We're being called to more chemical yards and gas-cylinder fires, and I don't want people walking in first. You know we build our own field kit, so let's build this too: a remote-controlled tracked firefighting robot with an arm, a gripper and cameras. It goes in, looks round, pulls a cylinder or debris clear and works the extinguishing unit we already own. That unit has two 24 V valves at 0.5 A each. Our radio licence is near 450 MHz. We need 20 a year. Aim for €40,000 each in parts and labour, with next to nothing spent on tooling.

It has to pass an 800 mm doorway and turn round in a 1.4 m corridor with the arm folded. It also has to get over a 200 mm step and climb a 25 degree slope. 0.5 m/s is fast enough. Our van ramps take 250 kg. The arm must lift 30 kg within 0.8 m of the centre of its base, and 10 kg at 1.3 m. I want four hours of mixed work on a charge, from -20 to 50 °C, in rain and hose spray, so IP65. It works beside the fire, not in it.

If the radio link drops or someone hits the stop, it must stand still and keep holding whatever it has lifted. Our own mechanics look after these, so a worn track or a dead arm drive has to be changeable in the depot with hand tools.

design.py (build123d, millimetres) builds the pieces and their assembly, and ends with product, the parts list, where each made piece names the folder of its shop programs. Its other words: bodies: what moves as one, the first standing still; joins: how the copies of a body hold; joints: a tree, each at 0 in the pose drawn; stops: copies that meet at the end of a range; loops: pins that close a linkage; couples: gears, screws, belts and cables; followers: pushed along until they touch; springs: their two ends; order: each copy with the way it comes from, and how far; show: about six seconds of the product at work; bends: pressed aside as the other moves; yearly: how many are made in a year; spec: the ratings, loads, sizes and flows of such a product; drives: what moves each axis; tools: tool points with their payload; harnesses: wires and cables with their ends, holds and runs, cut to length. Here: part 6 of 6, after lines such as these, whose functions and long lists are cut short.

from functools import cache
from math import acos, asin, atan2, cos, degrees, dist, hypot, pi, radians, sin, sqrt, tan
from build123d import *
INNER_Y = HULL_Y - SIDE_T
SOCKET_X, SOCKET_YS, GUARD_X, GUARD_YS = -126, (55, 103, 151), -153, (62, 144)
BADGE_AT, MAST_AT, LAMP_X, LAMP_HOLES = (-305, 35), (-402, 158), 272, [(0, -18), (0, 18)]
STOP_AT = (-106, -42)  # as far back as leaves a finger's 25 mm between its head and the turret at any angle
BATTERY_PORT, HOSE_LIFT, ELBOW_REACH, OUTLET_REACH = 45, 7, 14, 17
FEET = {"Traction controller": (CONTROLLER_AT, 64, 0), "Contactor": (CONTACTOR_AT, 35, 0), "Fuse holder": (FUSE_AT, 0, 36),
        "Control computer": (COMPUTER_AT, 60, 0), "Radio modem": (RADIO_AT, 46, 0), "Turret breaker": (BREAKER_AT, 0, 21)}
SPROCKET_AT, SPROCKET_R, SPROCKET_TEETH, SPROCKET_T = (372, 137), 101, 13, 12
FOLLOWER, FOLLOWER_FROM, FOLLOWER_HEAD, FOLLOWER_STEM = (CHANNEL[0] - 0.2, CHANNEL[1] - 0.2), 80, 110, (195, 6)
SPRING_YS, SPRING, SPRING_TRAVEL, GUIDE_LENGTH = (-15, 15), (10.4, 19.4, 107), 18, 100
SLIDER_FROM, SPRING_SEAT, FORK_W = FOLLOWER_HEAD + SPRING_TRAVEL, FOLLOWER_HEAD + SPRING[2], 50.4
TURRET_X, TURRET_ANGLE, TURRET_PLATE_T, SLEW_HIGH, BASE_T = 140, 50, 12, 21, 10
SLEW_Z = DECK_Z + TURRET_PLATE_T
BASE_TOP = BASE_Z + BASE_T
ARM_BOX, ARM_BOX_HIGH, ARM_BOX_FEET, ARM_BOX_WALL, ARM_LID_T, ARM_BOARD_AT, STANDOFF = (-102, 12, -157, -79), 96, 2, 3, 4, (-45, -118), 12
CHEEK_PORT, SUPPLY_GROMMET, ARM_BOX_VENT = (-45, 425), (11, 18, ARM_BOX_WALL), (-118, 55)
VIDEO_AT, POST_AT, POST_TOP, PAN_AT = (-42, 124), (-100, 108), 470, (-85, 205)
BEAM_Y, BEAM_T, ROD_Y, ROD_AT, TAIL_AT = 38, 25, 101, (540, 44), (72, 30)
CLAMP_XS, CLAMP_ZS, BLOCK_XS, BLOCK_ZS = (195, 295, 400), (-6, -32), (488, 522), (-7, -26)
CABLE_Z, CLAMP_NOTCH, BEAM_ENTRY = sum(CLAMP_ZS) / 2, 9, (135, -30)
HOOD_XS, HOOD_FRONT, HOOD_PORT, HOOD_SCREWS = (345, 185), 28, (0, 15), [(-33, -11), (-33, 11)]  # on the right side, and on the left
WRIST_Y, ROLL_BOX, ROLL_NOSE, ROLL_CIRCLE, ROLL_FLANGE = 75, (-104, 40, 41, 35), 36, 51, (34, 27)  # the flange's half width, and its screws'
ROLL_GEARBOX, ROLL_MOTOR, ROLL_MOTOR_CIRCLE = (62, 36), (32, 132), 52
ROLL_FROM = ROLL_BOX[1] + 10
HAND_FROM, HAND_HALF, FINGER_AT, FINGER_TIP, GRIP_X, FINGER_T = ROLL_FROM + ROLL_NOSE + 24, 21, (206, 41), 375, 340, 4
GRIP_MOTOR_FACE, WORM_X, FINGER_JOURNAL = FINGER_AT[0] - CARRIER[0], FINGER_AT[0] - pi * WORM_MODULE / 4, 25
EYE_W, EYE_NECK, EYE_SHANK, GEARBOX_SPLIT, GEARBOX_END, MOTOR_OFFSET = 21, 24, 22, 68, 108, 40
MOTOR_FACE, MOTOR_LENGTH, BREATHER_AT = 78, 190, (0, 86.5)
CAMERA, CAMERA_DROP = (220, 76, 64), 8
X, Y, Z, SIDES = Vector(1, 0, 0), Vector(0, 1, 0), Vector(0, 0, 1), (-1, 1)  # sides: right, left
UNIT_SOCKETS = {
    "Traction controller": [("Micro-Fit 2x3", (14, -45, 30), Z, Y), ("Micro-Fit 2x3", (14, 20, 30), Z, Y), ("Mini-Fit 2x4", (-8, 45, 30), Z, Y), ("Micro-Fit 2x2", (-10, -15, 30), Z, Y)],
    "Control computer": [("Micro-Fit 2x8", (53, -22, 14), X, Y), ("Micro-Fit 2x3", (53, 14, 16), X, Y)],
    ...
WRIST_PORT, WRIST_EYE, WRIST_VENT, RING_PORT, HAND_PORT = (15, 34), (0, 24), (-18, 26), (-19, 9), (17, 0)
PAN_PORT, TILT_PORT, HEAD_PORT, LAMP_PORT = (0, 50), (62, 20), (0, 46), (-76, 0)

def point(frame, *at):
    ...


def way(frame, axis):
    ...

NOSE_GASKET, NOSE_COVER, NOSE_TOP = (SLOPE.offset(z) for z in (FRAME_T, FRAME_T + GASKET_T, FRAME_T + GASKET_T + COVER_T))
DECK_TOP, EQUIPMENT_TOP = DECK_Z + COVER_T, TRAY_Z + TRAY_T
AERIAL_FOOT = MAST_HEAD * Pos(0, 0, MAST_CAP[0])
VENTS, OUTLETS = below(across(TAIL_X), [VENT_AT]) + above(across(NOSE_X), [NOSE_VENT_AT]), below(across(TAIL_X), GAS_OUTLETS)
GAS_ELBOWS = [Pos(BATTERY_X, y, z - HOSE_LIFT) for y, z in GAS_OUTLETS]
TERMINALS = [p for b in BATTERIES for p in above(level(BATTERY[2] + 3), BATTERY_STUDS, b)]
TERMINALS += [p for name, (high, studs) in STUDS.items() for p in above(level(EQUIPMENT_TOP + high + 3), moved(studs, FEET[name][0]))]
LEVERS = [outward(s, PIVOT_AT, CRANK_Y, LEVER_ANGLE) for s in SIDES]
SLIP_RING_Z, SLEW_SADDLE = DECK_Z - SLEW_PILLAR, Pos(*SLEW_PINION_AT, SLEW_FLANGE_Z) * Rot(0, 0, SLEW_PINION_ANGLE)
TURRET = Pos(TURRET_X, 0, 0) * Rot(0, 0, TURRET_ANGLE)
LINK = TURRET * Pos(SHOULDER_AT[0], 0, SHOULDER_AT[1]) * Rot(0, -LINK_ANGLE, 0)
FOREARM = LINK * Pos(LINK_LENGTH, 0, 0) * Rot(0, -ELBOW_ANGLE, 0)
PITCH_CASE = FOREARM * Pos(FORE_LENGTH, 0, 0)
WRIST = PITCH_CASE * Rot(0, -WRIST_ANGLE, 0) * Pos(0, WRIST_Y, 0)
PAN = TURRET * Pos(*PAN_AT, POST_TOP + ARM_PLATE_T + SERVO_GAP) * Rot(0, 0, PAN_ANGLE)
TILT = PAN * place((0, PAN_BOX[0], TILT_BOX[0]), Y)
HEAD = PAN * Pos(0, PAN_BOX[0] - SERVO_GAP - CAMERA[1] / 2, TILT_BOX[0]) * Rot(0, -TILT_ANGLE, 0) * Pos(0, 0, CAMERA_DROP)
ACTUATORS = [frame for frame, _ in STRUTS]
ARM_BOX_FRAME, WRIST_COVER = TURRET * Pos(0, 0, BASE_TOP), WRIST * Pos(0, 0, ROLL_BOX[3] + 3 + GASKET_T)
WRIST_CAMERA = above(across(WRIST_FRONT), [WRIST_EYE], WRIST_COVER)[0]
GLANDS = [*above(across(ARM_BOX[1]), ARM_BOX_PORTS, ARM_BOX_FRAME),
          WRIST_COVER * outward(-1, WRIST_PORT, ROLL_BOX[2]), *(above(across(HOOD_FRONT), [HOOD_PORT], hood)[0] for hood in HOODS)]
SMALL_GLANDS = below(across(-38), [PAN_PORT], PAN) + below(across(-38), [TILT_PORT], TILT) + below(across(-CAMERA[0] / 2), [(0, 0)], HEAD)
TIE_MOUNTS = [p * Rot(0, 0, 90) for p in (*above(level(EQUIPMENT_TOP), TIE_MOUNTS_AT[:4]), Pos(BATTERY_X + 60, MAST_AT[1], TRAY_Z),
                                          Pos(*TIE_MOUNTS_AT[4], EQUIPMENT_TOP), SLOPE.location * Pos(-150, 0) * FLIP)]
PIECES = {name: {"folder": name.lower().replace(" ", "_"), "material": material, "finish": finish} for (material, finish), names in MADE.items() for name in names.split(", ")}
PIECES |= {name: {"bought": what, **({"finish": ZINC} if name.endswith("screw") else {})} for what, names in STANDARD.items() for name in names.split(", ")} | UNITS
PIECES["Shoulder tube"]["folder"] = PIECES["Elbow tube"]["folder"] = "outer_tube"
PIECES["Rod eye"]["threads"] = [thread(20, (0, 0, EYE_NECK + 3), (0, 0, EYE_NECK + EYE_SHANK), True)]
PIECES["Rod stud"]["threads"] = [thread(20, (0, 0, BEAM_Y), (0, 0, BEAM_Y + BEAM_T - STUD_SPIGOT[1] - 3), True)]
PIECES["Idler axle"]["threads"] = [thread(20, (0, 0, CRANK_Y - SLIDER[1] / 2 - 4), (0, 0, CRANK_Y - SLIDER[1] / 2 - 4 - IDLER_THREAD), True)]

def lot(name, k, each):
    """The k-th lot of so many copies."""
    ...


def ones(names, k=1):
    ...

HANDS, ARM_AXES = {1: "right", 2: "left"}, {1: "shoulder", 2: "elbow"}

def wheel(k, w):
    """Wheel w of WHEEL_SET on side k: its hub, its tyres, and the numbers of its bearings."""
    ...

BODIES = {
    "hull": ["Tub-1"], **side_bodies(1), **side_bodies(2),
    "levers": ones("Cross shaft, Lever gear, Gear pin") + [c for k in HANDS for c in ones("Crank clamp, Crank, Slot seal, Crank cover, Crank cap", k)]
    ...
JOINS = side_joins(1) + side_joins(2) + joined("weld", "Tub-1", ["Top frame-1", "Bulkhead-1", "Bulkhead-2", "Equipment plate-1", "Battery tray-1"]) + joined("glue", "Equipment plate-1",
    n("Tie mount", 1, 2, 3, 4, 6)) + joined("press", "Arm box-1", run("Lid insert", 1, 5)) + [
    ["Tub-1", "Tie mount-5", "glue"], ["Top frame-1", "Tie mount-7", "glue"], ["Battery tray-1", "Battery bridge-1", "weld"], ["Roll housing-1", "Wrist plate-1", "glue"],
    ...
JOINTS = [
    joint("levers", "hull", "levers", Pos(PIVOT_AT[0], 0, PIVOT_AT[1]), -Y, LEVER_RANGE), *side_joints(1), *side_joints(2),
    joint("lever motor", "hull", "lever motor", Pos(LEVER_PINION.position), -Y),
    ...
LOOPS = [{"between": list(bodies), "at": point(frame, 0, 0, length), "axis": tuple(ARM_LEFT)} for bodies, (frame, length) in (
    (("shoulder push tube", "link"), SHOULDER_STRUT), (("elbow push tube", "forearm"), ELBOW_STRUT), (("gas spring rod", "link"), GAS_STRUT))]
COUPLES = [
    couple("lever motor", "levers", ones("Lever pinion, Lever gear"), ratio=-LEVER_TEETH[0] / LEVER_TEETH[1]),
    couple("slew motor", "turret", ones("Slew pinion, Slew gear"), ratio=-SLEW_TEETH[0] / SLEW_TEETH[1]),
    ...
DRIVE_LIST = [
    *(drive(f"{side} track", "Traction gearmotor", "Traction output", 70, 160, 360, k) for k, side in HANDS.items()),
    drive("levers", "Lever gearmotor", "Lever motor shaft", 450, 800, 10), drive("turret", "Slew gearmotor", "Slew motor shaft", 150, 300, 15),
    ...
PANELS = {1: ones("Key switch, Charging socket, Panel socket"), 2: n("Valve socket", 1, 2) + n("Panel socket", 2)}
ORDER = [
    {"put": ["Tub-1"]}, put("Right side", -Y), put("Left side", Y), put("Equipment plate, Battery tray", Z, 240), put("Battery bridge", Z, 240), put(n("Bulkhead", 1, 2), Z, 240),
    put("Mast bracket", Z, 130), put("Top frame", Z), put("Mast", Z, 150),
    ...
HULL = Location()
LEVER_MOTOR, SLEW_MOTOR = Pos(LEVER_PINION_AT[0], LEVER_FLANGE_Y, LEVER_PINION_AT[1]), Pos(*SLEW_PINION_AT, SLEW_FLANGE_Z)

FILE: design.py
UNIT_FRAMES = {name: Pos(*at, EQUIPMENT_TOP) for name, (at, _, _) in FEET.items()} | {"Video encoder": TURRET * Pos(*VIDEO_AT, BASE_TOP)}


def wire_end(frame, copy, by, at, out, **more):
    return {"on": copy, "by": by, "at": point(frame, *at), "out": way(frame, out), **more}


def leads(frame, copy, at, out, **more):
    return wire_end(frame, copy, "lead", at, out, **more)


def header(board, ref, **more):
    return {"board": board, "ref": ref, **more}


def unit_plug(name, k, frame=None, copy=1, **more):
    (by, at, out, row), frame = UNIT_SOCKETS[name][k], frame or UNIT_FRAMES[name]
    return wire_end(frame, f"{name}-{copy}", by, at, out, row=way(frame, row), **more)


def in_line(out, mates, **more):
    """One half of the plug pair in the forearm."""
    return {"by": "Micro-Fit 2x5", "at": point(FOREARM, HOOD_XS[1] + 45, 0, 0), "out": way(FOREARM, out), "row": way(FOREARM, Z), "mates": mates, "body": "forearm", **more}


def ring(k, copy, out):
    """An M6 ring terminal on stud k."""
    return wire_end(TERMINALS[k], copy, "ring M6", (0, 0, 0), out, row=(0, 0, 1))


def grip(frame, copy, at, along, **more):
    return {"by": copy, "at": point(frame, *at), "along": way(frame, along), **more}


def tie(k, lift):
    """A cable tie on mount k, round a bundle whose middle stands so far above the mount."""
    return {"tie": f"Tie mount-{k}", "at": point(TIE_MOUNTS[k - 1], 0, 0, 5 + lift), "along": way(TIE_MOUNTS[k - 1], Y)}


def fork(frame, at, along):
    return {"at": point(frame, *at), "along": way(frame, along)}


def via(frame, *points):
    return [point(frame, *p) for p in points]


def sleeved(*steps, cover="light grey sleeve"):
    return {"via": list(steps), "cover": cover}


def wires(a, b, *rows):
    """Rows of net, pin at a, pin at b, wire and amps."""
    return [[net, f"{a}.{first}", f"{b}.{second}", wire, amps] for net, first, second, wire, amps in rows]


def cable(kind, d, a, b, *cores):
    """Cores of net, pin at a, pin at b, colour and amps."""
    return [{"kind": kind, "d": d, "from": a, "to": b, "cores": [[net, str(first), str(second), colour, amps] for net, first, second, colour, amps in cores]}]


def harness(name, after, ends, runs, wiring, holds=None):
    return {"name": name, "after": after, "ends": ends, "holds": holds or {}, "runs": runs,
            "wires": [w for w in wiring if isinstance(w, list)], "cables": [w for w in wiring if isinstance(w, dict)]}


def power_cable(name, after, net, colour, a, b, *steps, **holds):
    return harness(name, after, {"a": a, "b": b}, [["a", *steps, "b"]], wires("a", "b", (net, 1, 1, f"10 mm2 silicone {colour}", 60)), holds)


def motor_wires(a, b, channel, pins, size, amps, screened=False):
    """Pins at a: the motor's two, the encoder's three and, if it has one, the brake's two."""
    lines = [(f"OUT1_{channel}", "red", amps), (f"OUT2_{channel}", "blue", amps), ("+3V3", "orange", 0.02), (f"ENC_{channel}", "white", 0.01), ("GND", "black", 0.02),
             ("COILS", "brown", 0.4), (f"BRAKE_{channel}", "grey", 0.4)]
    rows = [(net, pin, k, colour, load) for k, (pin, (net, colour, load)) in enumerate(zip(pins, lines), 1)]
    single = wires(a, b, *((net, pin, k, f"{size if k < 3 else 'AWG26'} silicone {colour}", load) for net, pin, k, colour, load in (rows[:2] + rows[5:] if screened else rows)))
    return single + (cable("3x0.08 screened flex cable", 2.3, a, b, *rows[2:5]) if screened else [])


def can_bus(a, b, first, second, nets=("CANH", "CANL")):
    return cable("2x0.08 screened flex cable, twisted pair", 2.2, a, b, *((net, p, q, colour, 0.05) for net, colour, p, q in zip(nets, ("yellow", "green"), first, second)))


def coax(a, b, first, second, nets=("VIDEO", "GND")):
    return cable("75 ohm micro coax", 1.6, a, b, *((net, p, q, colour, 0.02) for net, colour, p, q in zip(nets, ("white", "black"), first, second)))


def ethernet(a, b, first, second):
    colours = ("white-orange", "orange", "white-green", "green")
    return cable("4x0.08 screened Cat5 cable", 3.2, a, b, *((net, first + k, second + k, colours[k], 0.02) for k, net in enumerate(("TX+", "TX-", "RX+", "RX-"))))


def gas_hose(k):
    ends = {"battery": wire_end(GAS_ELBOWS[k - 1], f"Gas elbow-{k}", "fitting", (-ELBOW_REACH, 0, HOSE_LIFT), -X),
            "outlet": wire_end(OUTLETS[k - 1], f"Gas outlet-{k}", "fitting", (0, 0, -OUTLET_REACH), -Z)}
    return harness(f"{HANDS[k].title()} gas hose", "Battery nut-1", ends, [["battery", 120, "outlet"]], [{"kind": "PU hose 6x4", "d": 6, "from": "battery", "to": "outlet"}])


def traction_harness(k, lengths, fork_at, *points):
    s, name = SIDES[k - 1], "Traction controller"
    ends = {"a": ring(6 + 2 * k, f"{name}-1", X), "b": ring(7 + 2 * k, f"{name}-1", X), "plug": unit_plug(name, k - 1, keyed="by colour"),
            "motor": leads(HULL, f"Traction gearmotor-{k}", (250, s * (INNER_Y - 45), SPROCKET_AT[1] + 39), Z)}
    signals = [("BRAKE+", "brown", 0.8), ("BRAKE-", "grey", 0.8), ("+5V", "orange", 0.05), ("A", "white", 0.01), ("B", "yellow", 0.01), ("GND", "black", 0.05)]
    return harness(f"{HANDS[k].title()} traction", "Unit screw-1", ends,
                   [["a", lengths[0], "y"], ["b", lengths[1], "y"], ["plug", lengths[2], "y"], sleeved("y", lengths[3], *points, "motor", cover="ties")],
                   wires("a", "motor", ("M+", 1, 1, "6 mm2 silicone red", 25)) + wires("b", "motor", ("M-", 1, 2, "6 mm2 silicone blue", 25))
                   + wires("plug", "motor", *((net, j, j + 2, f"AWG24 silicone {colour}", amps) for j, (net, colour, amps) in enumerate(signals, 1))), {"y": fork(HULL, *fork_at)})


def panel_harness(k, ref, lengths, wiring):
    s, under = SIDES[k - 1], NOSE_TOP.offset(-14).location
    ends = {"board": header("Power board-1", ref),
        **{f"s{j}": wire_end(under, copy, "solder", (SOCKET_X, s * y, 0), -Z, row=(0, 1, 0), pitch=3) for j, (copy, y) in enumerate(zip(PANELS[k], SOCKET_YS), 1)}}
    return harness(f"{HANDS[k].title()} panel", f"Nose gasket-{k}", ends, [["board", lengths[0], "y"], *(["y", lengths[j], f"s{j}"] for j in (1, 2, 3))], wiring,
                   {"y": fork(HULL, (350, s * 70, 205), (-0.5, s * 0.4, 0.75))})


DRIVE_PINS = (5, 8, 1, 2, 3, 6, 7)
HARNESSES = [
    power_cable("Battery link", "Battery nut-1", "+12V_MID", "blue", ring(1, "Battery-1", -Y), ring(2, "Battery-2", -Y), 140),
    power_cable("Battery plus", "Battery nut-1", "BAT", "red", ring(0, "Battery-1", -X), ring(15, "Fuse holder-1", -X), 210, (-168, -100, 275), (-166, -97, 165)),
    power_cable("Battery minus", "Battery nut-1", "GND", "black", ring(3, "Battery-2", X), ring(6, "Traction controller-1", -X),
                310, (-168, 50, 275), (-165, -20, 170), (-145, -60, 112), "t6", 165, (-20, -66, 124), (30, -75, 134), t6=tie(6, 3.3)),
    power_cable("Fuse link", "Unit screw-1", "BAT", "red", ring(14, "Fuse holder-1", X), ring(12, "Contactor-1", -X), 42),
    power_cable("Contactor link", "Unit screw-1", "+24V", "red", ring(13, "Contactor-1", X), ring(4, "Traction controller-1", -X), 90),
    harness("Breaker link", "Unit screw-1", {"a": ring(7, "Traction controller-1", Y), "b": ring(16, "Turret breaker-1", Y)},
            [["a", 205, (85, -8, 142), (145, 0, 142), (205, -15, 136), "b"]], wires("a", "b", ("+24V", 1, 1, "AWG10 silicone red", 22))),
    gas_hose(1), gas_hose(2),
    traction_harness(1, (70, 70, 95, 135), ((192, -122, 190), (0.3, 0, 1)), (222, -134, 232)),
    traction_harness(2, (67, 64, 110, 300), ((215, -55, 165), (0.8, 0.3, 0.5)), (272, 20, 215), (262, 115, 238)),
    harness("Hull loom", "Unit screw-1", {
        "battery": header("Power board-1", "J1"), "control": header("Power board-1", "J2"), "computer": unit_plug("Control computer", 0),
        "radio": unit_plug("Radio modem", 0, keyed="by colour"),
        "can": unit_plug("Traction controller", 3), "earth": wire_end(UNIT_FRAMES["Traction controller"], "Traction controller-1", "spade 6.3", (-57, -20, 14), -X),
        **{name: wire_end(UNIT_FRAMES["Fuse holder"], "Fuse holder-1", "spade 6.3", (14, 22, z), X) for name, z in (("fuse", 12), ("brakes", 24))},
        "coil": leads(UNIT_FRAMES["Contactor"], "Contactor-1", (0, 28, 14), Y), "stop": wire_end(Pos(*STOP_AT, DECK_TOP), "Stop button-1", "screw", (10, 0, -34), X, row=(0, 1, 0), pitch=8)},
        [["battery", 110, (362, -45, 150), (335, -28, 130), "t1"], ["control", 130, (360, 40, 145), (335, 0, 128), "t1"], sleeved("t1", 102, "t2", 178, "t3", cover="braid"),
         ["t3", 46, "computer"], ["t3", 100, (2, 10, 122), (15, 32, 116), "radio"], ["t3", 80, (0, -45, 110), "y"], ["y", 50, "coil"], ["y", 95, (-60, -80, 106), "fuse"],
         ["y", 95, (-55, -84, 118), "brakes"], ["t3", 110, (8, -32, 125), (25, -70, 150), "z"], ["z", 100, (22, -116, 150), (12, -114, 124), "earth"], ["z", 100, (80, -100, 172), "can"],
         ["z", 260, (35, -85, 215), (-20, -50, 280), "stop"]],
        wires("battery", "fuse", ("BAT", 1, 1, "AWG16 silicone red", 8)) + wires("battery", "earth", ("GND", 4, 1, "AWG16 silicone black", 8))
        + wires("battery", "stop", ("STOP", 2, 1, "AWG22 silicone yellow", 0.4), ("COIL", 5, 2, "AWG22 silicone violet", 0.4))
        + wires("battery", "coil", ("COIL", 3, 1, "AWG22 silicone violet", 0.4), ("COIL_LOW", 6, 2, "AWG22 silicone grey", 0.4))
        + wires("brakes", "coil", ("BAT", 1, 3, "AWG20 silicone red", 3.6)) + wires("coil", "can", ("BRAKES", 4, 3, "AWG20 silicone brown", 3.6))
        + wires("control", "computer", ("+12V", 1, 1, "AWG22 silicone red", 1.6), ("GND", 2, 2, "AWG22 silicone black", 1.6), ("FIRE1", 5, 7, "AWG26 silicone brown", 0.01),
                ("FIRE2", 11, 8, "AWG26 silicone grey", 0.01), ("RUN", 6, 15, "AWG26 silicone blue", 0.01)) + coax("control", "computer", (4, 10), (5, 6))
        + wires("control", "radio", ("+12V_RADIO", 7, 1, "AWG22 silicone orange", 0.9), ("GND", 8, 2, "AWG22 silicone black", 0.9))
        + can_bus("control", "computer", (3, 9), (3, 4)) + can_bus("computer", "can", (13, 14), (1, 2)) + ethernet("computer", "radio", 9, 3),
        {"t1": tie(1, 4), "t2": tie(2, 4), "t3": tie(3, 4), "y": fork(HULL, (-15, -76, 108), (-0.8, -0.6, 0)), "z": fork(HULL, (32, -92, 158), (0.4, -0.8, 0.3))}),
    harness("Drive supply", "Unit screw-1", {"outlet": unit_plug("Traction controller", 2), "board": header("Drive board-1", "J1")},
        [["outlet", 185, (115, -50, 180), (150, 20, 175), "board"]],
            wires("outlet", "board", *(("+24V", p, p, "AWG16 silicone red", 6) for p in (1, 2)), *(("GND", p, p + 2, "AWG16 silicone black", 7) for p in (5, 6)),
                  ("BRAKES", 4, 4, "AWG20 silicone brown", 2)) + can_bus("outlet", "board", (3, 7), (5, 11))),
    harness("Lever motor", "Lever motor screw-1", {"board": header("Drive board-1", "J2", keyed="by colour"), "motor": leads(LEVER_MOTOR, "Lever gearmotor-1", (42, -135, 0), X)},
            [sleeved("board", 260, (178, 66, 175), (120, 25, 200), (55, -15, 180), "motor", cover="braid")], motor_wires("board", "motor", "A", DRIVE_PINS, "AWG16", 8)),
    harness("Slew motor", "Turret plate screw-1", {"board": header("Drive board-1", "J3", keyed="by colour"), "motor": leads(SLEW_MOTOR, "Slew gearmotor-1", (27, 0, -85), X)},
            [sleeved("board", 165, (220, 76, 170), (170, 88, 188), "motor", cover="braid")], motor_wires("board", "motor", "B", DRIVE_PINS, "AWG18", 4)),
    harness("Turret feed", "Turret plate screw-1",
        {"board": header("Drive board-1", "J4", keyed="by colour"), "computer": unit_plug("Control computer", 1, keyed="by colour"),
         "plus": ring(17, "Turret breaker-1", Y), "minus": ring(5, "Traction controller-1", -X),
         "ring": leads(HULL, "Slip ring stator-1", (TURRET_X, 0, SLIP_RING_Z - 25), -Z)},
            [["board", 168, (240, 30, 170), (175, 8, 190), "y"], sleeved("computer", 207, (15, 12, 120), (42, 5, 155), (100, 0, 185), "y", cover="sleeve"), ["y", 34, "ring"],
             ["plus", 177, (238, -20, 140), (205, -5, 174), (160, -5, 188), "y"], ["minus", 228, (40, -107, 142), (45, -70, 184), (115, -20, 186), "y"]],
            wires("plus", "ring", ("+24V", 1, 1, "AWG10 silicone red", 22)) + wires("minus", "ring", ("GND", 1, 2, "AWG10 silicone black", 23))
            + wires("board", "ring", ("BRAKES", 3, 11, "AWG20 silicone brown", 1.2)) + can_bus("board", "ring", (4, 9), (3, 4))
            + wires("computer", "ring", ("+12V", 1, 5, "AWG24 silicone orange", 0.9), ("GND", 2, 6, "AWG24 silicone black", 0.9)) + ethernet("computer", "ring", 3, 7),
            {"y": fork(HULL, (TURRET_X, 0, SLIP_RING_Z - 58), Z)}),
    harness("Driving camera", "Turret plate screw-1",
        {"board": header("Power board-1", "J5", fitted_in_place=True), "camera": leads(Pos(LAMP_X, 0, SLEW_Z), "Driving camera-1", (0, 0, 0), -Z)},
            [sleeved("camera", 110, (280, 0, 295), "t7", 195, (380, 25, 200), (388, 60, 155), "board", cover="sleeve")],
            wires("board", "camera", ("+12V_RADIO", 1, 1, "AWG24 silicone red", 0.35), ("GND", 2, 2, "AWG24 silicone black", 0.35)) + coax("board", "camera", (3, 4), (3, 4)),
            {"t7": tie(7, 1.7)}),
    panel_harness(1, "J3", (125, 85, 95, 130),
                  wires("board", "s1", ("BAT", 1, 1, "AWG16 silicone red", 3), ("KEY", 4, 2, "AWG16 silicone orange", 3))
                  + wires("board", "s2", ("CHARGE", 2, 1, "AWG16 silicone brown", 8), ("GND", 5, 2, "AWG16 silicone black", 8)) + can_bus("board", "s3", (3, 6), (1, 2))),
    panel_harness(2, "J4", (125, 85, 95, 130),
                  [w for j in (1, 2) for w in wires("board", f"s{j}", ("VALVES", j, 1, "AWG22 silicone red", 0.5), (f"VALVE{j}", 3 + j, 2, "AWG22 silicone blue", 0.5))]
                  + can_bus("board", "s3", (3, 6), (1, 2))),
    # The coax has a plug at each end, and slack in the mast to screw the upper one on before the cap goes in.
    harness("Aerial", "Battery nut-1", {"radio": unit_plug("Radio modem", 1), "aerial": unit_plug("Aerial base", 0, AERIAL_FOOT)},
            [["radio", 100, (0, 62, 112), "t4", 200, (-160, 115, 108), "t5", 990, (-375, MAST_AT[1], 115), (*MAST_AT, 200), (*MAST_AT, 850), "aerial"]],
            [{"kind": "coax RG316", "d": 2.5, "from": "radio", "to": "aerial"}], {"t4": tie(4, 1.5), "t5": tie(5, 1.5)}),

    harness("Turret", "Turret screw-1", {"ring": leads(ARM_BOX_FRAME, "Slip ring rotor-1", (0, 0, 3), Z), "board": header("Drive board-2", "J1", fitted_in_place=True),
        "video": unit_plug("Video encoder", 0, fitted_in_place=True, keyed="pins against sockets")},
            [sleeved("ring", 60, *via(TURRET, (-10, 0, 398)), "y", cover="sleeve"),
             sleeved("y", 250, *via(TURRET, (-90, 15, 405), (-135, 70, 395), (-150, 128, 388)), "video", cover="sleeve"),
             sleeved("y", 95, *via(TURRET, (-55, -35, 422)), "grommet", cover="sleeve"), ["grommet", 105, *via(TURRET, (-48, -108, 430), (-72, -125, 440)), "board"]],
            wires("ring", "board", *(("+24V", 1, p, "AWG16 silicone red", 7.4) for p in (1, 2, 3)), *(("GND", 2, p, "AWG16 silicone black", 7.4) for p in (7, 8, 9)),
                  ("BRAKES", 11, 4, "AWG20 silicone brown", 1.2)) + can_bus("ring", "board", (3, 4), (5, 11))
            + wires("board", "video", ("HEAD", 10, 1, "AWG24 silicone red", 1.3)) + coax("board", "video", (6, 12), (11, 12), ("AUX1>VIDEO", "AUX2>GND"))
            + wires("ring", "video", ("GND", 2, 2, "AWG24 silicone black", 1.3), ("+12V", 5, 5, "AWG24 silicone orange", 0.9), ("GND", 6, 6, "AWG24 silicone black", 0.9))
            + can_bus("ring", "video", (3, 4), (3, 4)) + ethernet("ring", "video", 7, 7),
            {"y": fork(TURRET, (-35, 0, 412), (-1, 0, 0.3)), "grommet": grip(TURRET, "Grommet-1", (CHEEK_PORT[0], ARM_BOX[3] - 1.5, CHEEK_PORT[1]), -Y)}),
    harness("Shoulder motor", "Rod screw-2", {"board": header("Drive board-2", "J2", fitted_in_place=True, keyed="by colour"),
        "motor": leads(ACTUATORS[0], "Actuator gearmotor-1", (MOTOR_OFFSET + 20, 0, 170), X)},
            [["board", 155, *via(TURRET, (-62, -105, 448), (-35, -132, 438)), "gland"],
                sleeved("gland", 350, *via(TURRET, (95, -150, 450), (130, -195, 530), (85, -205, 610)), "motor", cover="white sleeve")],
            motor_wires("board", "motor", "A", DRIVE_PINS, "AWG16", 7.3, True), {"gland": grip(GLANDS[0], "Tight gland-1", (0, 0, 14), Z)}),
    harness("Arm", "Tongue screw-5", {
        "bus": header("Drive board-2", "J4", fitted_in_place=True, keyed="by colour"), "drive": header("Drive board-2", "J3", fitted_in_place=True, keyed="by colour"),
        "elbow": leads(ACTUATORS[1], "Actuator gearmotor-2", (MOTOR_OFFSET, 0, MOTOR_FACE + MOTOR_LENGTH), Z), "forearm": in_line(-X, "Forearm.arm", fitted_in_place=True)},
        [["bus", 105, *via(TURRET, (-12, -122, 426), (-26, -108, 434)), "g2"], ["drive", 75, *via(TURRET, (-24, -96, 426)), "g2"],
         sleeved("g2", 245, *via(TURRET, (92, -104, 443), (130, -92, 478)), *via(LINK, (BEAM_ENTRY[0], -61, BEAM_ENTRY[1])), "c1", 101, "c2", 106, "c3", 39, "y"),
         sleeved("y", 160, *via(LINK, (440, -15, -32), (400, 0, -20)), "elbow"),
         sleeved("y", 440, *via(LINK, (BLOCK_XS[0], 0, CABLE_Z), (BLOCK_XS[1], 0, CABLE_Z), (600, 0, -50)), *via(FOREARM, (30, 22, -62), (75, 44, -35)), "g5"),
         ["g5", 100, *via(FOREARM, (HOOD_XS[1] - 5, 32, 0), (HOOD_XS[1] + 12, 10, 0)), "forearm"]],
        wires("bus", "forearm", *(("ON>+24V", p, p, "AWG20 silicone red", 3.2) for p in (1, 2)), *(("GND", p + 3, p, "AWG20 silicone black", 3.4) for p in (3, 4)),
              ("BRAKES", 3, 9, "AWG20 silicone brown", 0.4)) + coax("bus", "forearm", (5, 10), (7, 8), ("AUX1>VIDEO", "AUX2>GND"))
        + can_bus("bus", "forearm", (4, 9), (5, 6)) + motor_wires("drive", "elbow", "B", DRIVE_PINS, "AWG18", 7, True),
        {"g2": grip(GLANDS[1], "Large gland-1", (0, 0, 14), Z), "g5": grip(GLANDS[4], "Tight gland-2", (0, 0, 14), Z, after="Hood screw-3"),
         **{f"c{k}": grip(LINK, f"Cable clamp-{k}", (x, CLAMP_NOTCH / 2 - BEAM_Y - 0.8 * BEAM_T, CABLE_Z), X) for k, x in enumerate(CLAMP_XS, 1)},
         "y": fork(LINK, (436, -44, CABLE_Z), (0.85, 0.5, 0))}),
    # Drawn through the forearm from slot to slot, before the hoods go on; it parts from the arm's loom under the left one.
    harness("Forearm", "Wrist board-1", {
        "arm": in_line(X, "Arm.forearm"), "pitch": unit_plug("Pitch gearmotor", 0, PITCH_CASE), "wrist": header("Wrist board-1", "J1", fitted_in_place=True)},
        [["arm", 55, "z"], ["z", 44, "pitch"], ["z", 110, *via(FOREARM, (331, -22, 0), (348, -35, 0)), "g4"],
         sleeved("g4", 340, *via(PITCH_CASE, (-75, -54, -15)), *via(WRIST, (75, -155, 10), (65, -160, 80), (25, -110, 82)), "g3", cover="white sleeve"),
         ["g3", 110, *via(WRIST, (10, -4, 76), (-14, 14, 78)), "wrist"]],
        wires("arm", "wrist", *(("+24V", p, p, "AWG20 silicone red", 3.2) for p in (1, 2)), *(("GND", p, p, "AWG20 silicone black", 3.4) for p in (3, 4)),
              ("BRAKES", 9, 16, "AWG20 silicone brown", 0.4)) + coax("arm", "wrist", (7, 8), (7, 8)) + can_bus("arm", "wrist", (5, 6), (5, 6))
        + motor_wires("wrist", "pitch", "P", (9, 13, 12, 14, 15, 10, 11), "AWG20", 3.4, True),
        {"g3": grip(GLANDS[2], "Large gland-2", (0, 0, 14), Z), "g4": grip(GLANDS[3], "Large gland-3", (0, 0, 14), Z, after="Hood screw-1"), "z": fork(FOREARM, (290, -4, 0), X)}),
    harness("Roll motor", "Wrist board-1", {"board": header("Wrist board-1", "J2"), "motor": leads(WRIST, "Roll gearmotor-1", (-90, 0, ROLL_MOTOR[0] / 2), Z)},
            [["board", 90, *via(WRIST, (-82, 10, 68), (-93.5, 2, 52), (-93.5, 0, 36)), "motor"]], motor_wires("board", "motor", "R", (1, 2, 5, 6, 7, 3, 4), "AWG24", 1.4)),

    harness("Grip feed", "Wrist board-1", {"board": header("Wrist board-1", "J3", fitted_in_place=True), "ring": leads(WRIST, "Roll slip ring stator-1", (ROLL_FROM + ROLL_NOSE + 6, -15, 26), (0, -0.5, 0.866))},
            [["board", 110, *via(WRIST, (30, -6, 61), (44, -18, 50), (58, RING_PORT[0], 49), (84, -20, 46)), "ring"]],
            motor_wires("board", "ring", "G", (1, 2, 3, 4, 5), "AWG26", 1.4)),
    harness("Grip motor", "Carrier screw-1",
        {"ring": leads(WRIST, "Roll slip ring rotor-1", (ROLL_FROM + ROLL_NOSE + 12, *HAND_PORT), X), "motor": wire_end(WRIST, "Grip gearmotor-1", "solder", (GRIP_MOTOR_FACE - 23, 19, 0), -X, row=way(WRIST, Z), pitch=1)},
            [["ring", 50, *via(WRIST, (HAND_FROM + 6, *HAND_PORT)), "motor"]], motor_wires("ring", "motor", "G", (1, 2, 3, 4, 5), "AWG26", 1.4)),
    harness("Wrist camera", "Wrist board-1", {"board": header("Wrist board-1", "J4"), "camera": leads(WRIST_CAMERA, "Wrist camera-1", (0, 0, -16), -Z)},
            [["board", 85, *via(WRIST, (10, 16, 71), (25, -8, 69)), "camera"]],
            wires("board", "camera", ("CAMERA", 1, 1, "AWG26 silicone red", 0.05)) + coax("board", "camera", (3, 2), (3, 2))),
    harness("Camera head", "Pan screw-1", {
        "video": unit_plug("Video encoder", 1, fitted_in_place=True, keyed="pins against sockets"),
        "zoom": unit_plug("Zoom camera", 0, HEAD, fitted_in_place=True, after="Zoom camera-1"),
        **{name: unit_plug("Camera servo", 0, frame * Pos(0, 0, 5), k, fitted_in_place=True, after=f"Camera servo-{k}") for k, (name, frame) in enumerate((("pan", PAN), ("tilt", TILT)), 1)},
        "lamp": leads(HEAD, "Camera lamp-1", (-2, 0, CAMERA[2] / 2 + 8), -X)},
        [sleeved("video", 265, *via(TURRET, (-160, 156, 426), (-205, 178, 478), (-190, 190, 528)), "g1", cover="sleeve"), ["g1", 44, "x"], ["x", 80, *via(PAN, (-4, 30, 48), (0, 48, 32)), "pan"],
            ["x", 90, *via(PAN, (0, 57, 46)), "y"], ["y", 50, "tilt"], ["y", 60, "g2"],
         sleeved("g2", 265, *via(PAN, (-130, 82, 78), (-190, 55, 85), (-178, 20, 95)), "g3", cover="sleeve"), ["g3", 33, "z"], ["z", 115, "zoom"],
         ["z", 125, *via(HEAD, (*LAMP_PORT, 20), (*LAMP_PORT, 36), (-66, 0, 44), (-45, 0, 40)), "lamp"]],
        wires("video", "pan", ("+24V", 1, 1, "AWG24 silicone red", 1.3), ("GND", 2, 2, "AWG24 silicone black", 1.3)) + can_bus("video", "pan", (3, 4), (3, 4))
        + wires("pan", "tilt", ("+24V", 1, 1, "AWG24 silicone red", 0.65), ("GND", 2, 2, "AWG24 silicone black", 0.65)) + can_bus("pan", "tilt", (3, 4), (3, 4))
        + wires("video", "zoom", ("+12V", 5, 1, "AWG24 silicone orange", 0.35), ("GND", 6, 2, "AWG24 silicone black", 0.35))
        + coax("video", "zoom", (7, 8), (3, 4)) + can_bus("video", "zoom", (9, 10), (5, 6), ("RS485_A", "RS485_B"))
        + wires("video", "lamp", ("LAMP", 11, 1, "AWG24 silicone violet", 0.25), ("GND", 12, 2, "AWG24 silicone black", 0.25)),
        {**{f"g{k}": grip(SMALL_GLANDS[k - 1], f"Small gland-{k}", (0, 0, 12), Z) for k in (1, 2, 3)},
         "x": fork(PAN, (-10, 6, 52), (0.5, 0.85, 0)), "y": fork(TILT, (0, 78, 20), -Y), "z": fork(HEAD, (-90, 0, 0), X)}),
]

product = {
    "name": "Tracked firefighting robot with arm", "yearly": 20, "pieces": PIECES, "bodies": BODIES, "joins": JOINS, "joints": JOINTS, "loops": LOOPS, "couples": COUPLES,
    "followers": [{"joint": f"{side} follower", "between": ones("Cam roller, Cam", k), "toward": -1} for k, side in HANDS.items()],
    "springs": [{"copy": copy, "from": [f"{side} follower", point(LEVERS[k - 1], FOLLOWER_HEAD, y, 0)], "to": [f"{side} slider", point(LEVERS[k - 1], SPRING_SEAT, y, 0)]}
                for k, side in HANDS.items() for copy, y in zip(lot("Tension spring", k, 2), SPRING_YS)],
    "bends": [ones("Slot seal, Cam roller", k) for k in HANDS],
    "stops": [stop for k, side in HANDS.items() for stop in ({"joint": f"{side} tensioner", "at": 0, "between": [wheel(k, 6)[1][0], f"Track-{k}"]},
                                                            {"joint": f"{side} tensioner", "at": -SPRING_TRAVEL, "between": ones("Slider, Follower", k)})],
    "drives": DRIVE_LIST, "tools": [{"on": "Gripper housing-1", "at": point(WRIST, GRIP_X, 0, 0), "payload_kg": 30}], "order": ORDER, "harnesses": HARNESSES,
    "show": [{"move": {"right track": 240, "left track": 240}, "seconds": 1.5},
             {"move": {"turret": -TURRET_ANGLE, "shoulder": -25, "elbow": -100, "wrist pitch": 90, "grip": 50, "camera pan": -25, "camera tilt": -30}, "seconds": 2},
             {"move": {"grip": 12}, "seconds": 0.7},
             {"move": {"shoulder": 25, "elbow": -70, "wrist roll": 180, "turret": -100, "camera tilt": 5}, "seconds": 2}],
    "spec": {"grams": 200000, "volts": 24, "watts": 250, "ip": 65, "run_hours": 4, "use": "vehicle, outdoor, wet", "celsius": [-20, 50]},
}
